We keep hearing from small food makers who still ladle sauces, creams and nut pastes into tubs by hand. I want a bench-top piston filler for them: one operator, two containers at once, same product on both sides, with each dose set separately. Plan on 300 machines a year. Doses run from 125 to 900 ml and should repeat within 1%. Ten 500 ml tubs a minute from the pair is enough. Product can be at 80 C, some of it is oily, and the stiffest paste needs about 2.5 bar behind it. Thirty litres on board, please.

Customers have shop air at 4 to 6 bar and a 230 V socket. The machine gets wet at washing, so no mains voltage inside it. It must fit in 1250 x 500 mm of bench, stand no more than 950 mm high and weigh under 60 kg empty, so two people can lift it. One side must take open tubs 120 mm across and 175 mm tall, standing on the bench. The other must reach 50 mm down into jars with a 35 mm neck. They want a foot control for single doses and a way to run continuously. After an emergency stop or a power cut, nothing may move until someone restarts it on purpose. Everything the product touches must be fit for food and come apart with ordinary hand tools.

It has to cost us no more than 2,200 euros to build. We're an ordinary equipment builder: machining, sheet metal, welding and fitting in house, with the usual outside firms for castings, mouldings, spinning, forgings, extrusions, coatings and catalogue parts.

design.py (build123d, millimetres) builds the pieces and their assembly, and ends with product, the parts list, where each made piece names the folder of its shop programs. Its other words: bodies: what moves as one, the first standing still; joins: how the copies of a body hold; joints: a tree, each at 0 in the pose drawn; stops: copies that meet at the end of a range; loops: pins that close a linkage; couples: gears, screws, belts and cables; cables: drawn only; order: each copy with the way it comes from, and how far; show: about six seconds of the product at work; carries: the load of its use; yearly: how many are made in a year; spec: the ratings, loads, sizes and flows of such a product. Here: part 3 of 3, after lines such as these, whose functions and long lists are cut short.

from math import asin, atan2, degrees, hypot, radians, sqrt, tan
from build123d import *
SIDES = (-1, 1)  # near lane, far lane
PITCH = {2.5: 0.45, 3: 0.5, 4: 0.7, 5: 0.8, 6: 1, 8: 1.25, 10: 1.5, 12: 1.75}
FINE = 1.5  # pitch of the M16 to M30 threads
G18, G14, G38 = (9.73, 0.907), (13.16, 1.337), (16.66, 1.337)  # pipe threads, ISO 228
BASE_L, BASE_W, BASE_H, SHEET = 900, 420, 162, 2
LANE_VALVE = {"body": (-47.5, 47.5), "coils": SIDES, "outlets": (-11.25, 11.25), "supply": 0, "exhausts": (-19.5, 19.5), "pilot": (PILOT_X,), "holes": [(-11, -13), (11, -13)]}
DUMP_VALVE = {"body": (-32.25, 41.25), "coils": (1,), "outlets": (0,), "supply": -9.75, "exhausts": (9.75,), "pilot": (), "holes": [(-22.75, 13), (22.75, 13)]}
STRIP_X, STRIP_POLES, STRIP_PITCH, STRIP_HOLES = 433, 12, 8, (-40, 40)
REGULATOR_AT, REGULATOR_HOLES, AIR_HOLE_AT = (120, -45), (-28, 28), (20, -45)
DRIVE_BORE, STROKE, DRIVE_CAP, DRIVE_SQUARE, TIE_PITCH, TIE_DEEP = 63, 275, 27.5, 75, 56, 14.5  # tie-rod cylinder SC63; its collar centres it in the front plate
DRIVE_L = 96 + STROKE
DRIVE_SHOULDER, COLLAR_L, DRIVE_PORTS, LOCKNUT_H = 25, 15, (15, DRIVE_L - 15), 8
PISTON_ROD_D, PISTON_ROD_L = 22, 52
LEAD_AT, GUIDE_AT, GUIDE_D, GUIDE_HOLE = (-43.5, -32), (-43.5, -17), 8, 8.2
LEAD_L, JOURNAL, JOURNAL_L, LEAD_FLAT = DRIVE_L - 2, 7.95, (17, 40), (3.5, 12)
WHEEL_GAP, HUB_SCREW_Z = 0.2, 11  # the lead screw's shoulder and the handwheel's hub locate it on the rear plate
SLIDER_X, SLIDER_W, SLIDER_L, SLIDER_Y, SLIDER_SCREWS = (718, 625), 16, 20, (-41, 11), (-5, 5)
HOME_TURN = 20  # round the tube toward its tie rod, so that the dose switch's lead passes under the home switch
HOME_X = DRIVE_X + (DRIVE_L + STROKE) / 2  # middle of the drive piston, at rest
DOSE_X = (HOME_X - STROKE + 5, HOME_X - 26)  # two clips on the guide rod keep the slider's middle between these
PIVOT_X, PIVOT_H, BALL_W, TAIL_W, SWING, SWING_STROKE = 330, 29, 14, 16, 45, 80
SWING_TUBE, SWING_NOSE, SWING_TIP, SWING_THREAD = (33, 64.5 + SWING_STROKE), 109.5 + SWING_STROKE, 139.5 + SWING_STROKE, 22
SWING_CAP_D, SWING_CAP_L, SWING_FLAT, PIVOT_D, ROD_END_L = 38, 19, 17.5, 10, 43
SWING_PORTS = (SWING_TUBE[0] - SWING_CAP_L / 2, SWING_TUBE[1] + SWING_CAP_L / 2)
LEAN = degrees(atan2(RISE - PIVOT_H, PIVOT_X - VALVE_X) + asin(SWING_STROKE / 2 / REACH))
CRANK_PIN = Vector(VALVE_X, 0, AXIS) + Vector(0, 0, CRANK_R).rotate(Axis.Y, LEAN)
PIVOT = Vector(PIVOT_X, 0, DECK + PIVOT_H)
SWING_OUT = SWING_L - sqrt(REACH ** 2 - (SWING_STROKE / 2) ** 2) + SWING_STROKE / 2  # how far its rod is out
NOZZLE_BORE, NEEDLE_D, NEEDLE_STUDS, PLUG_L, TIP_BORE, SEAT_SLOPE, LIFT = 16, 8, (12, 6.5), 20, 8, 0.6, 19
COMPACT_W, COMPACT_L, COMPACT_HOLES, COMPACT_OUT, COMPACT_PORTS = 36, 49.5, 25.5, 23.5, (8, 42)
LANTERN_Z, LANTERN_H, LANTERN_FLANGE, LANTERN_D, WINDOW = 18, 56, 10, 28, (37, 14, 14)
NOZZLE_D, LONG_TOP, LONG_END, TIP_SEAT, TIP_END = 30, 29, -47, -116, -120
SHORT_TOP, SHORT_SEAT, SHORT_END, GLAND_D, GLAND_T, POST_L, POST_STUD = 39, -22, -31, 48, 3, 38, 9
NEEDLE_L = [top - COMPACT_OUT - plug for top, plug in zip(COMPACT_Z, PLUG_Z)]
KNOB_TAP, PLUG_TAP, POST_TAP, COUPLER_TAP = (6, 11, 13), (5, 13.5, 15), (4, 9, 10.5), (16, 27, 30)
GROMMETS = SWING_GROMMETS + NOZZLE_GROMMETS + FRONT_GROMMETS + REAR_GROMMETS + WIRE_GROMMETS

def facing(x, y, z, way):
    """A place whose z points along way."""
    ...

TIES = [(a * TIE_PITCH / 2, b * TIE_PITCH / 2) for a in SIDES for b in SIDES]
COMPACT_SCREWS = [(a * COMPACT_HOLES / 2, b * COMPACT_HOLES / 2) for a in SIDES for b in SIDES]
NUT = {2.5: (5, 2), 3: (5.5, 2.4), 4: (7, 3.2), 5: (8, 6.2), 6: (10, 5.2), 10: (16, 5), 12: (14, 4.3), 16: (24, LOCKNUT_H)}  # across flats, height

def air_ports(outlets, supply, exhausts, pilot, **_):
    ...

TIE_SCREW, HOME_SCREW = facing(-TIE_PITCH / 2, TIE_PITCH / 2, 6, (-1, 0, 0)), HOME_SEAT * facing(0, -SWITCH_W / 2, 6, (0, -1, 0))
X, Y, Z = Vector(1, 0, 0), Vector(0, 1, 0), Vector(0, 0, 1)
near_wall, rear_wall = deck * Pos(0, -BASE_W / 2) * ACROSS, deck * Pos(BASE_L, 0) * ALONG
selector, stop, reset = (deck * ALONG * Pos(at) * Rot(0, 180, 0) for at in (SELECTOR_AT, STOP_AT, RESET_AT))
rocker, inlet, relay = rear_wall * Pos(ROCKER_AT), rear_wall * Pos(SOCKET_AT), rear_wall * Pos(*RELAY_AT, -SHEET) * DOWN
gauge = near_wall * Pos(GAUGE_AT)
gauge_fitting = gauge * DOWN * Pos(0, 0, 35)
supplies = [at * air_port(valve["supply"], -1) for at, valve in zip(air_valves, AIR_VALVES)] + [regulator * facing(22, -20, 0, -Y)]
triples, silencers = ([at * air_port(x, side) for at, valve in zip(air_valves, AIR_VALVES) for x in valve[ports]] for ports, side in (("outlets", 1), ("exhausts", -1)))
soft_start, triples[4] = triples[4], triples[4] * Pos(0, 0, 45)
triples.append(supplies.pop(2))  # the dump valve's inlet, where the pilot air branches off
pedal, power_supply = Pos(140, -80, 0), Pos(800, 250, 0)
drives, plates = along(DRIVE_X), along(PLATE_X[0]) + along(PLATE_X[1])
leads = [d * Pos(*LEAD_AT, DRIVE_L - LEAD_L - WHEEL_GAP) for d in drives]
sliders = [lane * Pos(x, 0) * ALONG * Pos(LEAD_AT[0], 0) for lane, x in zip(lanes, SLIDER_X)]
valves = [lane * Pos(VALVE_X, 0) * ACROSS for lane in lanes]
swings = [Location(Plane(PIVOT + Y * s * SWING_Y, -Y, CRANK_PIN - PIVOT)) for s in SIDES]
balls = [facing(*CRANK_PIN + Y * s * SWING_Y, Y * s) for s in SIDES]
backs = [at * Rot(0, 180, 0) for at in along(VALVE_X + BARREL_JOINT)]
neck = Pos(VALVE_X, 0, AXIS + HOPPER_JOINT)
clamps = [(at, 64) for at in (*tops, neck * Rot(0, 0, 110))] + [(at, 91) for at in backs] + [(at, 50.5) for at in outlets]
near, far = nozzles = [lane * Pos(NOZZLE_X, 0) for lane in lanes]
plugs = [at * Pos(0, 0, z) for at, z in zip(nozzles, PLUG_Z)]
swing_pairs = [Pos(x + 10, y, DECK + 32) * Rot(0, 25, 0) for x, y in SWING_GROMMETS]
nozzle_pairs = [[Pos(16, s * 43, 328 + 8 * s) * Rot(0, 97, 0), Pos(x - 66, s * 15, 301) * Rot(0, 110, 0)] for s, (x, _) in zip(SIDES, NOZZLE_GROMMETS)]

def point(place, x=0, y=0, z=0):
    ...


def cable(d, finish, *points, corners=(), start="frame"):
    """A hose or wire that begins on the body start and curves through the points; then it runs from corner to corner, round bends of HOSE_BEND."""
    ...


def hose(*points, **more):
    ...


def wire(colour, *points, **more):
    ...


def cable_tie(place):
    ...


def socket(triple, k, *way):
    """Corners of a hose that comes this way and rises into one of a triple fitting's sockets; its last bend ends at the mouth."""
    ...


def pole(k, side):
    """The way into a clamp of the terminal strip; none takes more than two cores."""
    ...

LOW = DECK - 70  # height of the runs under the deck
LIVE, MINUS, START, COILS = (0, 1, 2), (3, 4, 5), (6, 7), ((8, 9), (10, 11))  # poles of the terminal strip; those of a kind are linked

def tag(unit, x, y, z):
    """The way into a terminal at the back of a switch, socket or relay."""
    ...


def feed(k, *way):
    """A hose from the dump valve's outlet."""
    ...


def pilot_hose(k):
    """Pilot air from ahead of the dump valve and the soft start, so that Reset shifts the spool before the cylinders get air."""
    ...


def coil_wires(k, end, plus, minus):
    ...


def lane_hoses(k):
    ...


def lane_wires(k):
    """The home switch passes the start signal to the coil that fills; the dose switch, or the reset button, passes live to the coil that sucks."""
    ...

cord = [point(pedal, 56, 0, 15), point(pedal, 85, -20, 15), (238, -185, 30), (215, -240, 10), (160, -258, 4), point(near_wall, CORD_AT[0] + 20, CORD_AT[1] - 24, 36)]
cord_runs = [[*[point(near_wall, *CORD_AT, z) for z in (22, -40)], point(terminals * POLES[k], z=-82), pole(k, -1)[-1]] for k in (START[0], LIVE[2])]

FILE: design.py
# All controls run on 24 V. Plus passes the power switch and the emergency stop, and reaches LIVE only through the relay, which holds itself.
# The reset button pulls the relay in, if the selector stands on pedal, and sends both pistons home; its three contacts are bridged on the LIVE side.
cables = lane_hoses(0) + lane_hoses(1) + lane_wires(0) + lane_wires(1) + [
    *coil_wires(2, 1, pole(LIVE[0], -1), pole(MINUS[0], -1)),  # while the relay is out, the dump valve shuts the supply and vents all cylinders
    hose(point(supplies[2], z=16), corners=socket(triples[5], 2, point(rear_wall, *AIR_HOLE_AT, 22), point(rear_wall, *AIR_HOLE_AT, -40), (770, -135, LOW - 20))),
    pilot_hose(0), pilot_hose(1),
    feed(2, (760, -5, LOW - 15), point(gauge_fitting, z=58), point(gauge_fitting, z=24)),
    cable(6, "black rubber", *cord, corners=cord_runs[0]), wire("black", *cord, corners=cord_runs[1]),
    *map(cable_tie, swing_pairs + nozzle_pairs[0]),
    cable(3.5, "black plastic", point(power_supply, 43, 0, 12), (880, 240, 6), (912, 190, 3), (925, -20, 3), (935, -80, 6), point(inlet, z=42) - Z * 25, point(inlet, z=20), point(inlet, z=-9)),
    *[wire(colour, *tag(inlet, 3 * s, 0, -13)[::-1], *tag(rocker, 5.5 * s, -5, -16)) for colour, s in zip(("red", "blue"), SIDES)],
    wire("blue", *tag(rocker, 5.5, 5, -16)[::-1], (780, 50, LOW), *pole(MINUS[0], 1)),
    wire("red", *tag(rocker, -5.5, 5, -16)[::-1], (780, 140, LOW), (120, 140, LOW + 20), *tag(stop, 0, 12, -44)),
    wire("red", *tag(stop, 0, -12, -44)[::-1], (450, 144, LOW), *tag(relay, -7, 6, 35)),
    wire("red", *tag(stop, 0, -12, -44)[::-1], (90, 0, LOW), *tag(selector, 8, 12, -44)),
    wire("black", *tag(selector, 8, -12, -44)[::-1], (90, 0, LOW - 5), *tag(reset, 0, -12, -44)),
    wire("red", *tag(reset, 0, 12, -44)[::-1], *pole(LIVE[0], 1)),
    wire("red", *tag(relay, -7, 0, 35)[::-1], (780, 55, LOW - 5), *pole(LIVE[0], 1)),
    wire("red", *tag(relay, -7, 0, 35)[::-1], *tag(relay, -7, -6, 35)),
    wire("blue", *tag(relay, 7, -6, 35)[::-1], (780, 60, LOW - 5), *pole(MINUS[0], 1)),
    wire("red", *tag(selector, -8, 12, -44)[::-1], (200, -30, LOW - 15), *pole(LIVE[2], 1)),
    wire("black", *tag(selector, -8, -12, -44)[::-1], (200, -25, LOW - 15), *pole(START[0], 1)),
    *[wire(colour, *pole(a, -1)[:0:-1], *pole(a + 1, -1)[1:]) for colour, kind in (("red", LIVE), ("blue", MINUS), ("black", START)) for a in kind[:-1]]]


# Order of assembly

def of(piece, count=1, first=1):
    return [f"{piece}-{k}" for k in range(first, first + count)]


def put(what, way=Z, travel=30):
    return {"put": [what] if isinstance(what, str) else what, "from": way, "travel": travel}


def lead_in(what, *path):
    return {"put": what, "path": path}


def group(name, way, travel, *steps):
    return [{"group": name, "steps": list(steps)}, put("@" + name, way, travel)]


def owner(k):
    """Names the copies of a piece that belong to lane k."""
    return lambda piece, each=1: of(piece, each, k * each + 1)


CLAMPED = [("64", 1, "Top ferrule-1", "Branch ferrule-1"), ("64", 2, "Top ferrule-2", "Branch ferrule-2"), ("64", 3, "Branch neck-1", "Hopper ferrule-1"),
           ("91", 1, "Barrel ferrule-1", "Reducer-1"), ("91", 2, "Barrel ferrule-2", "Reducer-2"), ("50", 1, "Outlet ferrule-1", "Nozzle inlet-1"), ("50", 2, "Outlet ferrule-2", "Nozzle inlet-2")]
NOZZLE_BODIES, NEEDLE_NAMES = ("Long nozzle body-1", "Short nozzle body-1"), ("Long needle-1", "Short needle-1")
ROTOR_NAMES, CRANK_NAMES = ("Rotor-1", "Far rotor-1"), ("Crank-1", "Far crank-1")


def clamp_steps(k):
    place, (size, n, *_) = clamps[k][0], CLAMPED[k]
    x, y = point(place, 1) - point(place), point(place, 0, 1) - point(place)
    rolled = {"turn": {"at": point(place), "axis": x.cross(y), "angle": 180}}  # laid on from the free side, and rolled round
    return [put(f"Clamp jaw {size}-{2 * n}", y, 50) | rolled, put(f"Clamp jaw {size}-{2 * n - 1}", y, 50),
            put(f"Clamp link-{k + 1}", -x, 12), put(of("Clamp pin", 2, 2 * k + 1), x.cross(y), 17), put(f"Clamp loop-{k + 1}", x, 14), put(f"Wing screw-{k + 1}", y, 16)]


def lane_steps(k):
    own, n, out = owner(k), k + 1, Y * SIDES[k]
    rod, pinch = (CRANK_PIN - PIVOT).normalized(), (-X).rotate(Axis.Y, LEAN)
    drive = group(f"drive {n}", Z, 60, put(own("Drive caps") + own("Drive tube") + own("Drive rod")), put(own("Front plate"), -X, 70), put(of("Drive screw", 4, 4 * k + 1), -X),
                  {"group": f"slider {n}", "steps": [put(own("Slider")), put(own("Dose switch"), Y, 12), put(own("Switch screw", 2), Z, 10), put(own("Lead screw"), X, 260)]},
                  lead_in([f"@slider {n}"], X * 16, Y * -40), put(own("Rear plate"), X, 45), put(of("Drive screw", 4, 4 * k + 9), X), put(own("Guide rod"), X, 410),
                  put([f"Guide screw-{n}", f"Guide screw-{n + 2}", *own("Slider screw"), *own("Stop clip", 2)], -Y, 10), put(own("Handwheel"), X), put(own("Wheel screw"), Z, 10),
                  {"group": f"home switch {n}", "steps": [put(own("Switch bracket")), put(own("Home switch"), X), put(own("Home screw"), (-Z, -Y)[k].rotate(Axis.X, -HOME_TURN), 10)]},
                  lead_in([f"@home switch {n}"], (Z, Y)[k] * 5, (-Y, Z)[k] * 40),
                  put(own("Tie-rod screw"), (-Y, Z)[k]), put(own("Throttle", 2) + own("Throttle banjo", 2)), put(own("Drive locknut"), -X, 40), put(own("Piston rod"), -X),
                  put(own("Piston"), Z, 60), put(own("Piston O-ring", 2), -X))
    barrel = group(f"barrel {n}", -X, 50, put(own("Barrel")), put(own("Barrel ferrule"), -X))
    valve = group(f"valve {n}", -X, 100, put(own("Valve body")), put(own("Top ferrule")), put(own("Reducer"), X), put(own("Outlet ferrule"), -X),
                  put(own("Saddle"), -Z), put(own("Valve screw", 2), -Z), put(own("Liner dowel"), -out, 10),
                  # the rotor's outer O-ring goes on with the rotor pushed 7 through the liner, so that no ring crosses a port
                  *group(f"valve core {n}", -out, 130, put(own("Liner")), put(f"Liner O-ring-{2 * n}", out, 50),
                         *group(f"rotor {n}", -out, 130, put(ROTOR_NAMES[k]), put(f"Rotor O-ring-{2 * n - 1}", -out, 15)), put(f"Rotor O-ring-{2 * n}", out, 70)),
                  put(f"Liner O-ring-{2 * n - 1}", out, 65),
                  *group(f"stem cover {n}", out, 65, put(own("Stem cover")), put(own("Stem bush"), -out, 25)), put(of("Cover screw", 3, 6 * k + 1), out),
                  put(own("Thrust washer"), -out), put(own("Blind cover"), -out), put(of("Cover screw", 3, 6 * k + 4), -out),
                  put(own("Key"), Z.rotate(Axis.Y, LEAN), 10), put(CRANK_NAMES[k], out), put(own("Pinch screw"), pinch))
    swing = group(f"valve cylinder {n}", Z, 50, put(own("Valve cylinder") + own("Valve cylinder rod")), put(own("Cylinder fitting", 2), Y.cross(rod), 10),
                  put(own("Rod locknut"), rod), put(own("Rod end") + own("Rod end ball"), rod))
    screws = own("Deck screw", 6)
    return [put(own("Support", 2)), put(screws[:4], -Z, 180), *drive, put(screws[4:], -Z, 180),
            put(own("Rear washer", 2), -Z, 180), put(own("Rear screw", 2), -Z, 180), *barrel,
            put(own("Support cap", 2), Z, 50), put(own("Support screw", 4), Z, 55), put(own("Rod guard"), Z, 110), put(own("Guard screw", 2)), put(own("Gasket 91"), -X), *valve, *clamp_steps(3 + k), put(own("Saddle screw", 2)),
            put(own("Pivot bracket")), put(own("Bracket screw", 2)), put(own("Bracket nut", 2), -Z), *swing, put(own("Pivot pin"), out, 35), put(own("E-clip"), Z, 15), put(own("Crank washer")), put(own("Crank screw"), out), put(own("Crank locknut"), -out, 8)]


def nozzle_steps(k, *gland):
    own, n = owner(k), k + 1
    needle = group(f"needle {n}", Z, 150, put(NEEDLE_NAMES[k]), put(own("Plug"), -Z), put(own("Needle bush"), Z, 50), put(own("Needle O-ring"), Z, 50),
                   put(own("Bush O-ring"), -Z, 150))
    nozzle = group(f"nozzle {n}", -X, 30, put(NOZZLE_BODIES[k]), put(own("Nozzle inlet"), X), *needle, *gland,
                   put(own("Nozzle cylinder") + own("Nozzle cylinder rod"), Z, 40), put(own("Nozzle screw", 4), Z, 55), put(own("Elbow", 2), Y, 10))
    return [put(own("Gasket 50"), -X), *nozzle, *clamp_steps(5 + k)]


order = [
    put("Base-1"), put(of("Clinch nut", 4), -Z, 10), put(of("Stiffener", 2), -Z, 170), *group("front panel", -X, 50, put("Front panel-1"), put(of("Clinch nut", 2, 5), Z, 10)),
    *group("rear panel", X, 50, put("Rear panel-1"), put(of("Clinch nut", 2, 7), Z, 10)), put(of("Foot", 4), -Z), lead_in(of("Foot nut", 2), Z * 20, X * 50, Z * -60), lead_in(of("Foot nut", 2, 3), Z * 20, X * -50, Z * -60),
    put("Rating plate-1", -Y), put(of("Rivet", 4), -Y), put(of("Grommet", len(GROMMETS)), Z, 8), put(f"Grommet-{len(GROMMETS) + 1}", X), put("Cord grip-1", -Y),
    *lane_steps(0), *lane_steps(1),
    put(["Gauge-1", "Gauge dial-1", "Gauge pointer-1"], -Y, 45), put("Gauge nut-1", Y, 42), put("Gauge fitting-1", Y, 10),
    put("Legend plate-1", -X), put(["Selector collar-1", "Selector knob-1"], -X), lead_in(["Selector contacts-1"], X * 60, Z * -170),
    put(["Stop collar-1", "Stop head-1"], -X), lead_in(["Stop contacts-1"], X * 60, Z * -170),
    put(["Reset collar-1", "Reset head-1"], -X), lead_in(["Reset contacts-1"], X * 60, Y * -20, Z * -170),
    put(["Power switch-1", "Rocker-1"], X), put("Supply socket-1", X), lead_in(["Socket nut-1"], X * -60, Z * -100),
    lead_in(["Relay-1"], X * -60, Z * -100), put(of("Relay screw", 2), X), lead_in(of("Relay nut", 2), X * -60, Z * -100),
    put("Filter regulator-1", X), put(of("Regulator screw", 2), X), lead_in(of("Regulator nut", 2), X * -60, Z * -140), put("Air shut-off-1", Y), put("Supply fitting-3", -Y),
    *group("air valves", -Z, 30, put([*of("Solenoid valve", 2), "Dump valve-1"]), put([*of("Supply fitting", 2), *of("Silencer", 5), *of("Elbow", 2, 5), "Triple fitting-6"], -Y), put("Soft-start valve-1", Y),
           put(of("Triple fitting", 5), Y), put("Valve rail-1"), put(["Terminal strip-1", *of("Terminal", STRIP_POLES)], -Z),
           put(of("Solenoid screw", 6) + of("Strip screw", 2), -Z, 35), put(of("Solenoid nut", 6) + of("Strip nut", 2), Z, 10)),
    put(of("Rail screw", 2), -Z, 12), put(of("Dome nut", 2), Z, 10),
    put(of("Gasket 64", 2)), *group("branch", Z, 30, put("Branch bow-1"), put(of("Branch ferrule", 2), -Z), put("Branch neck-1")), *clamp_steps(0), *clamp_steps(1),
    *nozzle_steps(0, put("Lantern-1", Z, 45), put("Union O-ring-1", -Z, 80), put("Nozzle extension-1", -Z, 80), put("Union nut-1", -Z, 95)),
    *nozzle_steps(1, put("Gland plate-1", Z, 35), put(of("Post", 4))),
    put("Gasket 64-3"), *group("hopper", Z, 30, put("Hopper-1"), put("Hopper ferrule-1", -Z)), *clamp_steps(2),
    *group("lid", Z, 30, put("Lid-1"), put("Lid knob-1"), put("Knob screw-1", -Z)), put("Pedal-1", X, 120), put("Power supply-1")]


# Motion. The handwheels set strokes of 26 to 270.

def lane_bodies(k):
    own, n = owner(k), k + 1
    return {f"piston {n}": own("Drive rod") + own("Drive locknut") + own("Piston rod") + own("Piston") + own("Piston O-ring", 2),
            f"rotor {n}": [ROTOR_NAMES[k], CRANK_NAMES[k]] + own("Rotor O-ring", 2) + own("Key") + own("Pinch screw") + own("Crank screw") + own("Crank locknut") + own("Crank washer") + own("Rod end ball"),
            f"valve cylinder {n}": own("Valve cylinder") + own("Cylinder fitting", 2),
            f"valve rod {n}": own("Valve cylinder rod") + own("Rod locknut") + own("Rod end"),
            f"needle {n}": [NEEDLE_NAMES[k], *own("Plug"), *own("Nozzle cylinder rod")],
            f"handwheel {n}": own("Lead screw") + own("Handwheel") + own("Wheel screw"),
            f"slider {n}": own("Slider") + own("Dose switch") + own("Switch screw", 2),
            f"lock {n}": own("Slider screw")}


def joint(name, kind, place, axis, travel=None, on="frame", **more):
    return {"name": name, "type": kind, "on": on, "moves": name, "at": point(place), "axis": axis, **({"range": travel} if travel else {}), **more}


SLIDER_RANGE = [[end - x for end in DOSE_X] for x in SLIDER_X]
DOSE_STROKE = [HOME_X - x for x in SLIDER_X]  # until the drive piston is at the dose switch


def lane_joints(k):
    n = k + 1
    return [joint(f"piston {n}", "slide", drives[k], -X, (0, STROKE), holds_by="load"),
            joint(f"rotor {n}", "hinge", valves[k], Y, (-SWING, SWING), holds_by="load"),
            joint(f"valve cylinder {n}", "hinge", swings[k], Y),
            joint(f"valve rod {n}", "slide", swings[k], (CRANK_PIN - PIVOT).normalized(), (-SWING_OUT, SWING_STROKE - SWING_OUT), f"valve cylinder {n}", holds_by="load"),
            joint(f"needle {n}", "slide", plugs[k], Z, (0, LIFT), holds_by="load"),
            joint(f"handwheel {n}", "hinge", leads[k], X, [-end * 360 / PITCH[10] for end in SLIDER_RANGE[k][::-1]], after={f"lock {n}": 180}),
            joint(f"slider {n}", "slide", sliders[k], X, SLIDER_RANGE[k], after={f"lock {n}": 180}, holds_by=[f"Slider screw-{n}", f"Guide rod-{n}"]),
            joint(f"lock {n}", "screw", sliders[k] * Pos(0, GUIDE_AT[1]), -Y, (0, 6 * 360), f"slider {n}", pitch=PITCH[4], comes_out=True)]


def lane_stops(k):
    n = k + 1
    ends = [(f"piston {n}", end, f"Drive rod-{n}", f"Drive caps-{n}") for end in (0, STROKE)]
    ends += [(f"rotor {n}", end, f"Valve cylinder rod-{n}", f"Valve cylinder-{n}") for end in (-SWING, SWING)]
    ends += [(f"needle {n}", 0, f"Plug-{n}", ("Nozzle extension-1", NOZZLE_BODIES[1])[k]), (f"needle {n}", LIFT, f"Nozzle cylinder rod-{n}", f"Nozzle cylinder-{n}")]
    ends += [(f"slider {n}", end, f"Slider-{n}", clip) for end, clip in zip(SLIDER_RANGE[k], owner(k)("Stop clip", 2))]
    return [{"joint": name, "at": end, "between": pair} for name, end, *pair in ends]


def lane_joins(k):
    n = k + 1
    welds = [(f"Valve body-{n}", f"{piece}-{n}") for piece in ("Top ferrule", "Reducer", "Outlet ferrule")]
    welds += [(f"Barrel-{n}", f"Barrel ferrule-{n}"), ("Branch bow-1", f"Branch ferrule-{n}"), (NOZZLE_BODIES[k], f"Nozzle inlet-{n}")]
    return ([[*pair, "weld"] for pair in welds]  # TIG, purged, through the whole of a wall of 2 or 3
            + [[f"Liner dowel-{n}", f"Valve body-{n}", "press"], [f"Stem bush-{n}", f"Stem cover-{n}", "press"]]
            + [[cap, f"Barrel-{n}", "clamp"] for cap in owner(k)("Support cap", 2)])


def both(**joints):
    return {f"{name} {n}": value for name, value in joints.items() for n in (1, 2)}


# Pieces

def thread(male, d, z0, z1, place=Pos(), pitch=None):
    return {"male": male, "d": d, "pitch": pitch or PITCH.get(d, FINE), "from": point(place, z=z0), "to": point(place, z=z1)}


def pipe(male, size, z0, z1, place=Pos()):
    return thread(male, size[0], z0, z1, place, size[1])


def made(material, finish, *names):
    return {name: {"folder": name.lower().replace(" ", "_"), "material": material, "finish": finish} for name in names}


def bought(name, material, finish, *threads, **more):
    return {"bought": name, "material": material, "finish": finish, **({"threads": list(threads)} if threads else {}), **more}


STEEL, BRIGHT, ALU, BLACK = "stainless steel 304", "stainless steel", "anodised aluminium", "black plastic"
DRIVE, SWINGER = "tie-rod air cylinder SC63 x 275, magnetic piston, 1870 N at 6 bar", "round air cylinder 32 x 80, tail eye 10, 483 N at 6 bar"
COMPACT, THROTTLE, CLAMP = "compact air cylinder 20 x 20, 188 N at 6 bar", "one-way throttle G3/8, 6 mm tube", "sanitary clamp ISO 2852 with wing screw"
GAUGE, SELECTOR = "panel pressure gauge 40, 0 to 10 bar, G1/8", "panel selector switch 22 mm, 2 positions, 1 NO and 1 NC"
BUTTONS = {"Stop": "emergency stop button 22 mm, 1 NC", "Reset": "push button 22 mm, 3 NO"}
POWER, STRIP, ROD_END = "lit rocker switch, 2-pole, 24 V DC 10 A", "terminal strip, 12 poles, 2.5 mm2", "female rod end M10 x 1.25, bore 10"
# Screws that stay in at washing, and the needles' upper studs, go in with thread-locking compound, which is not listed
# The plug is tapped tight, and grips its stud as a lock nut's insert does.
FASTENERS = {
    "Foot nut": "ISO4032 M6", "Relay screw": "ISO4762 M3x8", "Relay nut": "ISO4032 M3", "Regulator screw": "ISO4762 M4x10", "Regulator nut": "ISO4032 M4",
    "Rail screw": "ISO4762 M5x10", "Dome nut": "DIN1587 M5", "Solenoid screw": "ISO4762 M4x30", "Solenoid nut": "ISO4032 M4", "Strip screw": "ISO4762 M2.5x20",
    "Strip nut": "ISO4032 M2.5", "Drive screw": "ISO4762 M8x20", "Deck screw": "ISO4762 M6x16", "Wheel screw": "ISO4026 M4x5", "Guide screw": "ISO4026 M5x6",
    "Slider screw": "ISO4762 M4x6", "Switch screw": "ISO4762 M3x8", "Drive locknut": "ISO4035 M16x1.5", "Support screw": "ISO4762 M6x50", "Saddle screw": "ISO4762 M6x25",
    "Valve screw": "ISO4762 M6x20", "Cover screw": "ISO7380 M5x12", "Key": "parallel key DIN6885 A 5 x 5 x 10", "Pinch screw": "ISO4762 M5x20", "Bracket screw": "ISO4762 M5x12",
    "Bracket nut": "ISO7040 M5", "E-clip": "DIN6799 8", "Rod locknut": "ISO4035 M10x1.25", "Crank screw": "ISO4762 M10x35", "Crank locknut": "ISO4035 M10", "Knob screw": "ISO4762 M6x10",
    "Nozzle screw": "ISO4762 M4x50", "Crank washer": "ISO7089 M10", "Tie-rod screw": "ISO4762 M4x8", "Home screw": "ISO4026 M3x6", "Rivet": "RIVET 3x3",
    "Liner dowel": "ISO2338 4x10", "Stop clip": "DIN6799 7", "Rear screw": "ISO4762 M6x16", "Rear washer": "ISO7089 M6", "Guard screw": "ISO4762 M6x12"}
O_RINGS = {"Piston": "64x3.5", "Rotor": "39.34x2.62", "Liner": "47.5x1.5", "Bush": "13.5x1.5", "Union": "17x2", "Needle": "8x2"}

pieces = {
    **made(STEEL, BRIGHT, "Base", "Front panel", "Rear panel", "Stiffener", "Valve rail", "Rod guard", "Pivot bracket", "Pivot pin", "Lead screw", "Guide rod", "Piston rod",
           "Barrel", "Barrel ferrule", "Valve body", "Top ferrule", "Reducer", "Outlet ferrule", "Rotor", "Far rotor", "Stem cover", "Blind cover", "Branch ferrule", "Branch bow",
           "Branch neck", "Hopper ferrule", "Nozzle inlet", "Long nozzle body", "Nozzle extension", "Union nut", "Long needle",
           "Short nozzle body", "Gland plate", "Post", "Short needle"),
    **made(STEEL, "polished stainless steel", "Hopper", "Lid", "Lid knob"),
    **made("aluminium 6061-T6", ALU, "Front plate", "Rear plate", "Support", "Support cap", "Saddle", "Slider", "Lantern"),
    **made("aluminium 5052-H32", ALU, "Rating plate"),
    **made("PTFE", "white plastic", "Piston", "Liner", "Thrust washer", "Needle bush"),
    **made("acetal (POM)", "white plastic", "Plug"),
    **made("mild steel S235", "zinc steel", "Crank", "Far crank"),
    **{name: bought(size, STEEL, BRIGHT) for name, size in FASTENERS.items()},
    "Clinch nut": bought("CLINCH M6", "hardened stainless steel A286", BRIGHT),  # the kind made for 304 sheet, as PEM SP
    # The seals that the product wets are of white food-grade FKM, which oily pastes and creams don't swell.
    **{f"{name} O-ring": bought(f"ORING {size}", "rubber FKM", "white rubber") for name, size in O_RINGS.items()},
    **{f"Gasket {size}": bought(f"ferrule gasket ISO 2852, size {size}", "rubber FKM", "white rubber") for size in (50, 64, 91)},
    **{name: bought(CLAMP, STEEL, BRIGHT) for name in ("Clamp jaw 50", "Clamp jaw 64", "Clamp jaw 91", "Clamp link", "Clamp pin")},
    "Clamp loop": bought(CLAMP, STEEL, BRIGHT, thread(False, 6, 20, 27, facing(0, 0, 0, Y))),
    "Wing screw": bought(CLAMP, STEEL, BRIGHT, thread(True, 6, 0, 22)),
    "Drive caps": bought(DRIVE, "aluminium", "#1c2028 paint", *[thread(False, 8, z, z + TIE_DEEP, Pos(tie)) for tie in TIES for z in (0, DRIVE_L - TIE_DEEP)],
                         *[pipe(False, G38, -10, 0, facing(0, DRIVE_SQUARE / 2, z, Y)) for z in DRIVE_PORTS]),
    "Drive tube": bought(DRIVE, "aluminium", ALU),
    "Drive rod": bought(DRIVE, "chromed steel C45", "chrome", thread(True, 16, -DRIVE_SHOULDER - 32, -DRIVE_SHOULDER), grams=1100),

    "Valve cylinder": bought(SWINGER, "stainless steel 304 and aluminium", BRIGHT, *[pipe(False, G18, -7, 0, facing(0, SWING_FLAT, z, Y)) for z in SWING_PORTS], grams=330),
    "Valve cylinder rod": bought(SWINGER, STEEL, "chrome", thread(True, 10, SWING_TIP - SWING_THREAD, SWING_TIP, pitch=1.25), grams=170),
    "Rod end": bought(ROD_END, "steel", "zinc steel", thread(False, 10, -ROD_END_L, 20 - ROD_END_L, pitch=1.25)),
    "Rod end ball": bought(ROD_END, "bearing steel", "chrome"),
    "Stem bush": bought("flanged plain bush 20 x 23 x 21.5, flange 30, food grade", "acetal (POM)", "white plastic"),
    "Nozzle cylinder": bought(COMPACT, "aluminium", ALU, *[thread(False, 5, -5, 0, facing(0, COMPACT_W / 2, z, Y)) for z in COMPACT_PORTS]),
    "Nozzle cylinder rod": bought(COMPACT, STEEL, "chrome", thread(False, 5, -COMPACT_OUT, 8 - COMPACT_OUT)),
    "Throttle": bought(THROTTLE, "brass", "nickel", pipe(True, G38, -8, 0)),
    "Throttle banjo": bought(THROTTLE, "PBT-GF30", BLACK),
    "Cylinder fitting": bought("push-in fitting G1/8, 6 mm tube", "brass", "nickel", pipe(True, G18, -6, 0)),
    "Supply fitting": bought("push-in fitting G1/4, 6 mm tube", "brass", "nickel", pipe(True, G14, -6, 0)),
    "Triple fitting": bought("push-in triple banjo G1/4, 6 mm tube", "PBT-GF30", BLACK, pipe(True, G14, -8, 0)),
    "Gauge fitting": bought("female push-in fitting G1/8, 6 mm tube", "brass", "nickel", pipe(False, G18, 0, 9)),
    "Soft-start valve": bought("in-line soft-start fitting G1/4, free exhaust", "brass", "nickel", pipe(True, G14, -8, 0), pipe(False, G14, 35, 45), grams=70),
    "Elbow": bought("push-in elbow M5, 6 mm tube", "PBT-GF30", BLACK, thread(True, 5, -4, 0)),
    "Silencer": bought("sintered silencer G1/8", "brass", "brass", pipe(True, G18, -6, 0)),
    "Solenoid valve": bought("pneumatic solenoid valve 5/2, G1/4, 24 V DC 3 W, two coils, external pilot M5, plugs with diode", "aluminium", "aluminium",
                             *[pipe(False, size, -10, 0, at) for size, at in air_ports(**LANE_VALVE)], grams=330),
    "Dump valve": bought("pneumatic solenoid valve 3/2, G1/4, 24 V DC 3 W, closed at rest, plug with diode", "aluminium", "aluminium",
                         *[pipe(False, size, -10, 0, at) for size, at in air_ports(**DUMP_VALVE)], grams=210),
    "Filter regulator": bought("filter regulator G1/4, 0.5 to 8.5 bar", "aluminium", "dark grey paint", *[pipe(False, G14, -10, 0, facing(22, s * 20, 0, Y * s)) for s in SIDES], grams=220),
    "Air shut-off": bought("hand slide valve G1/4 with coupling plug", "brass", "nickel", pipe(True, G14, -8, 0), grams=90),
    "Gauge": bought(GAUGE, "steel", "chrome", thread(True, 42, -14, 0), pipe(True, G18, -42, -32), grams=70),
    "Gauge dial": bought(GAUGE, "aluminium", "white paint"),
    "Gauge pointer": bought(GAUGE, "aluminium", "black paint"),
    "Gauge nut": bought("ring nut M42 of the gauge", "PA6", BLACK, thread(False, 42, 0, 6)),
    "Handwheel": bought("handwheel 63 with handle, bore 8", "bakelite", BLACK, thread(False, 4, 4, 8.5, facing(0, 0, HUB_SCREW_Z, Y))),
    **{f"{name} switch": bought("magnetic reed switch 24 V DC, 0.5 A", "PA6", "dark grey plastic") for name in ("Dose", "Home")},
    "Switch bracket": bought("tie-rod sensor bracket for a 63 mm cylinder", "aluminium", "aluminium", thread(False, 4, 4, 10, TIE_SCREW), thread(False, 3, 0, 6, HOME_SCREW)),
    "Legend plate": bought("legend holder 30 x 50", "ABS", BLACK),
    "Selector collar": bought(SELECTOR, "zinc", "chrome", thread(True, 22, -16, 0)),
    "Selector knob": bought(SELECTOR, "PA6", BLACK),
    "Selector contacts": bought(SELECTOR, "PA6 V0", "grey plastic", thread(False, 22, -18, -SHEET), grams=25),
    **{f"{name} collar": bought(unit, "PA6", BLACK, thread(True, 22, -16, 0)) for name, unit in BUTTONS.items()},
    **{f"{name} contacts": bought(unit, "PA6 V0", "grey plastic", thread(False, 22, -18, -SHEET), grams=25) for name, unit in BUTTONS.items()},
    "Stop head": bought(BUTTONS["Stop"], "PA6", "red plastic"),
    "Reset head": bought(BUTTONS["Reset"], "PA6", "blue plastic"),
    "Power switch": bought(POWER, "PA6 V0", BLACK),
    "Rocker": bought(POWER, "PC", "red plastic"),
    "Power supply": bought("plug-in power supply, class II, 230 V AC to 24 V DC 1 A, short-circuit proof, DC plug 5.5 x 2.1", "ABS", BLACK, grams=150),
    "Supply socket": bought("DC barrel socket, panel 5.5 x 2.1, M12, 24 V 1 A", "PA6", BLACK, thread(True, 12, -14, 0, pitch=1)),
    "Socket nut": bought("nut M12 x 1 of the socket", "brass", "nickel", thread(False, 12, 0, NUT[12][1], pitch=1)),
    "Relay": bought("flange-mount relay, coil 24 V DC 0.9 W, 1 NO 10 A", "PC", "grey plastic", grams=40),
    "Terminal strip": bought(STRIP, "PA6 V0", "white plastic"),
    "Terminal": bought(STRIP, "brass", "nickel"),
    "Pedal": bought("pedal switch 24 V DC 3 A", "ABS", BLACK, grams=130),
    "Grommet": bought("rubber grommet for an 18 mm hole, 18 x 14", "rubber", "white rubber"),
    "Cord grip": bought("strain relief bushing, hole 12, round cord 6", "PA6", "white plastic"),
    "Foot": bought("rubber foot with stud 25 x 10, M6 x 18", "rubber", "black rubber", thread(True, 6, 0, 18))}
pieces["Rivet"]["set"] = True
for name, threads in {
        "Piston rod": [thread(False, 16, PISTON_ROD_L - COUPLER_TAP[1], PISTON_ROD_L)],
        "Lead screw": [thread(True, 10, 0, LEAD_L)], "Slider": [thread(False, 10, -SLIDER_L / 2, SLIDER_L / 2, Pos(0, LEAD_AT[1]))],
        "Long nozzle body": [thread(True, 24, LANTERN_Z + 3, LONG_TOP), thread(True, 30, LONG_END, LONG_END + 11)], "Lantern": [thread(False, 24, 0, 13.5)],
        "Union nut": [thread(False, 30, -1.5, 11)],
        "Plug": [thread(False, 5, -PLUG_TAP[1], 0)], "Post": [thread(True, 4, -POST_STUD, -1.5)],
        "Short nozzle body": [thread(False, 4, SHORT_TOP - 7, SHORT_TOP, Pos(place)) for place in COMPACT_SCREWS],
        **{name[:-2]: [thread(True, 5, -NEEDLE_STUDS[0], -1.5), thread(True, 5, n + 1.5, n + NEEDLE_STUDS[1])] for name, n in zip(NEEDLE_NAMES, NEEDLE_L)}}.items():
    pieces[name]["threads"] = threads

product = {
    "name": "Double-head pneumatic piston filler",
    "yearly": 300,
    "pieces": pieces,
    "bodies": {"frame": ["Base-1"], "selector": ["Selector knob-1"], "pointer": ["Gauge pointer-1"], "power": ["Rocker-1"], "stop": ["Stop head-1"], "reset": ["Reset head-1"],
               **lane_bodies(0), **lane_bodies(1)},
    "joins": [["Base-1", "Front panel-1", "weld"], ["Base-1", "Rear panel-1", "weld"], ["Branch bow-1", "Branch neck-1", "weld"], ["Hopper-1", "Hopper ferrule-1", "weld"],
              ["Lid-1", "Hopper-1", "rests"], ["Power switch-1", "Rear panel-1", "snap"], ["Cord grip-1", "Base-1", "snap"],
              ["Gauge dial-1", "Gauge-1", "glue"],
              *[[nut, "Base-1", "press"] for nut in of("Clinch nut", 4)],
              *[[nut, panel, "press"] for panel, first in (("Front panel-1", 5), ("Rear panel-1", 7)) for nut in of("Clinch nut", 2, first)],
              *[[f"Clamp jaw {size}-{2 * n - j}", end, "clamp"] for size, n, *pair in CLAMPED for j in (0, 1) for end in pair],
              *[[pin, f"Clamp link-{k + 1}", "press"] for k in range(len(clamps)) for pin in owner(k)("Clamp pin", 2)],
              *lane_joins(0), *lane_joins(1)],
    "joints": [*lane_joints(0), *lane_joints(1), joint("pointer", "hinge", gauge, Y, (0, 270), holds_by="load"),
               joint("selector", "hinge", selector, -X, (0, 90), holds_by=["Selector knob-1", "Selector collar-1"]),
               joint("power", "hinge", rocker, Y, (0, 20), holds_by=["Rocker-1", "Power switch-1"]),
               *[joint(name.lower(), "slide", at, X, (0, 4), holds_by=[f"{name} head-1", f"{name} collar-1"]) for name, at in zip(BUTTONS, (stop, reset))]],
    "stops": lane_stops(0) + lane_stops(1),
    "loops": [{"between": [f"valve rod {k + 1}", f"rotor {k + 1}"], "at": point(balls[k]), "axis": Y} for k in (0, 1)],
    "couples": [{"follows": f"slider {n}", "drive": f"handwheel {n}", "ratio": -PITCH[10] / 360, "between": [f"Slider-{n}", f"Lead screw-{n}"]} for n in (1, 2)],
    "cables": cables,
    "order": order,
    "carries": [{"on": ["Hopper-1"], "newtons": 450}],  # 35 litres of paste, which bear on the cone and not on the rim
    "show": [{"move": {"pointer": 150, "selector": 90}, "seconds": 0.5}, {"move": both(rotor=SWING, needle=LIFT), "seconds": 0.6},
             {"move": {"piston 1": DOSE_STROKE[0], "piston 2": DOSE_STROKE[1]}, "seconds": 2},
             {"move": both(rotor=-SWING, needle=0), "seconds": 0.8}, {"move": both(piston=0), "seconds": 2}, {"move": both(rotor=0), "seconds": 0.5}],
    "spec": {"volts": 24, "watts": 16, "size": [None, None, 860],
             "work": [{"drive": f"valve rod {n}", "by": "fluid", "out": f"rotor {n}", "travel": 2 * SWING, "newtons": 3700, "rated": 415} for n in (1, 2)],  # the drag of dry O-rings
             "loads": [{"in": f"Barrel-{n}", "bar": 5} for n in (1, 2)] + [{"joint": "piston 1", "newtons": 1870}],
             # The near lane, from hopper to barrel and from barrel to tip; the far lane differs only in its short nozzle
             "flows": [{"of": "food paste", "bar": 1, "in": point(neck, z=-12), "out": point(backs[0], z=4), "open": {"rotor 1": -SWING}, "shut": both(rotor=SWING), "bore": 20},
                       {"of": "food paste", "bar": 5, "in": point(backs[0], z=4), "out": point(near, z=TIP_END + 2), "open": {"rotor 1": SWING, "needle 1": LIFT},
                        "shut": {"rotor 1": SWING, "needle 1": 0}}]}}
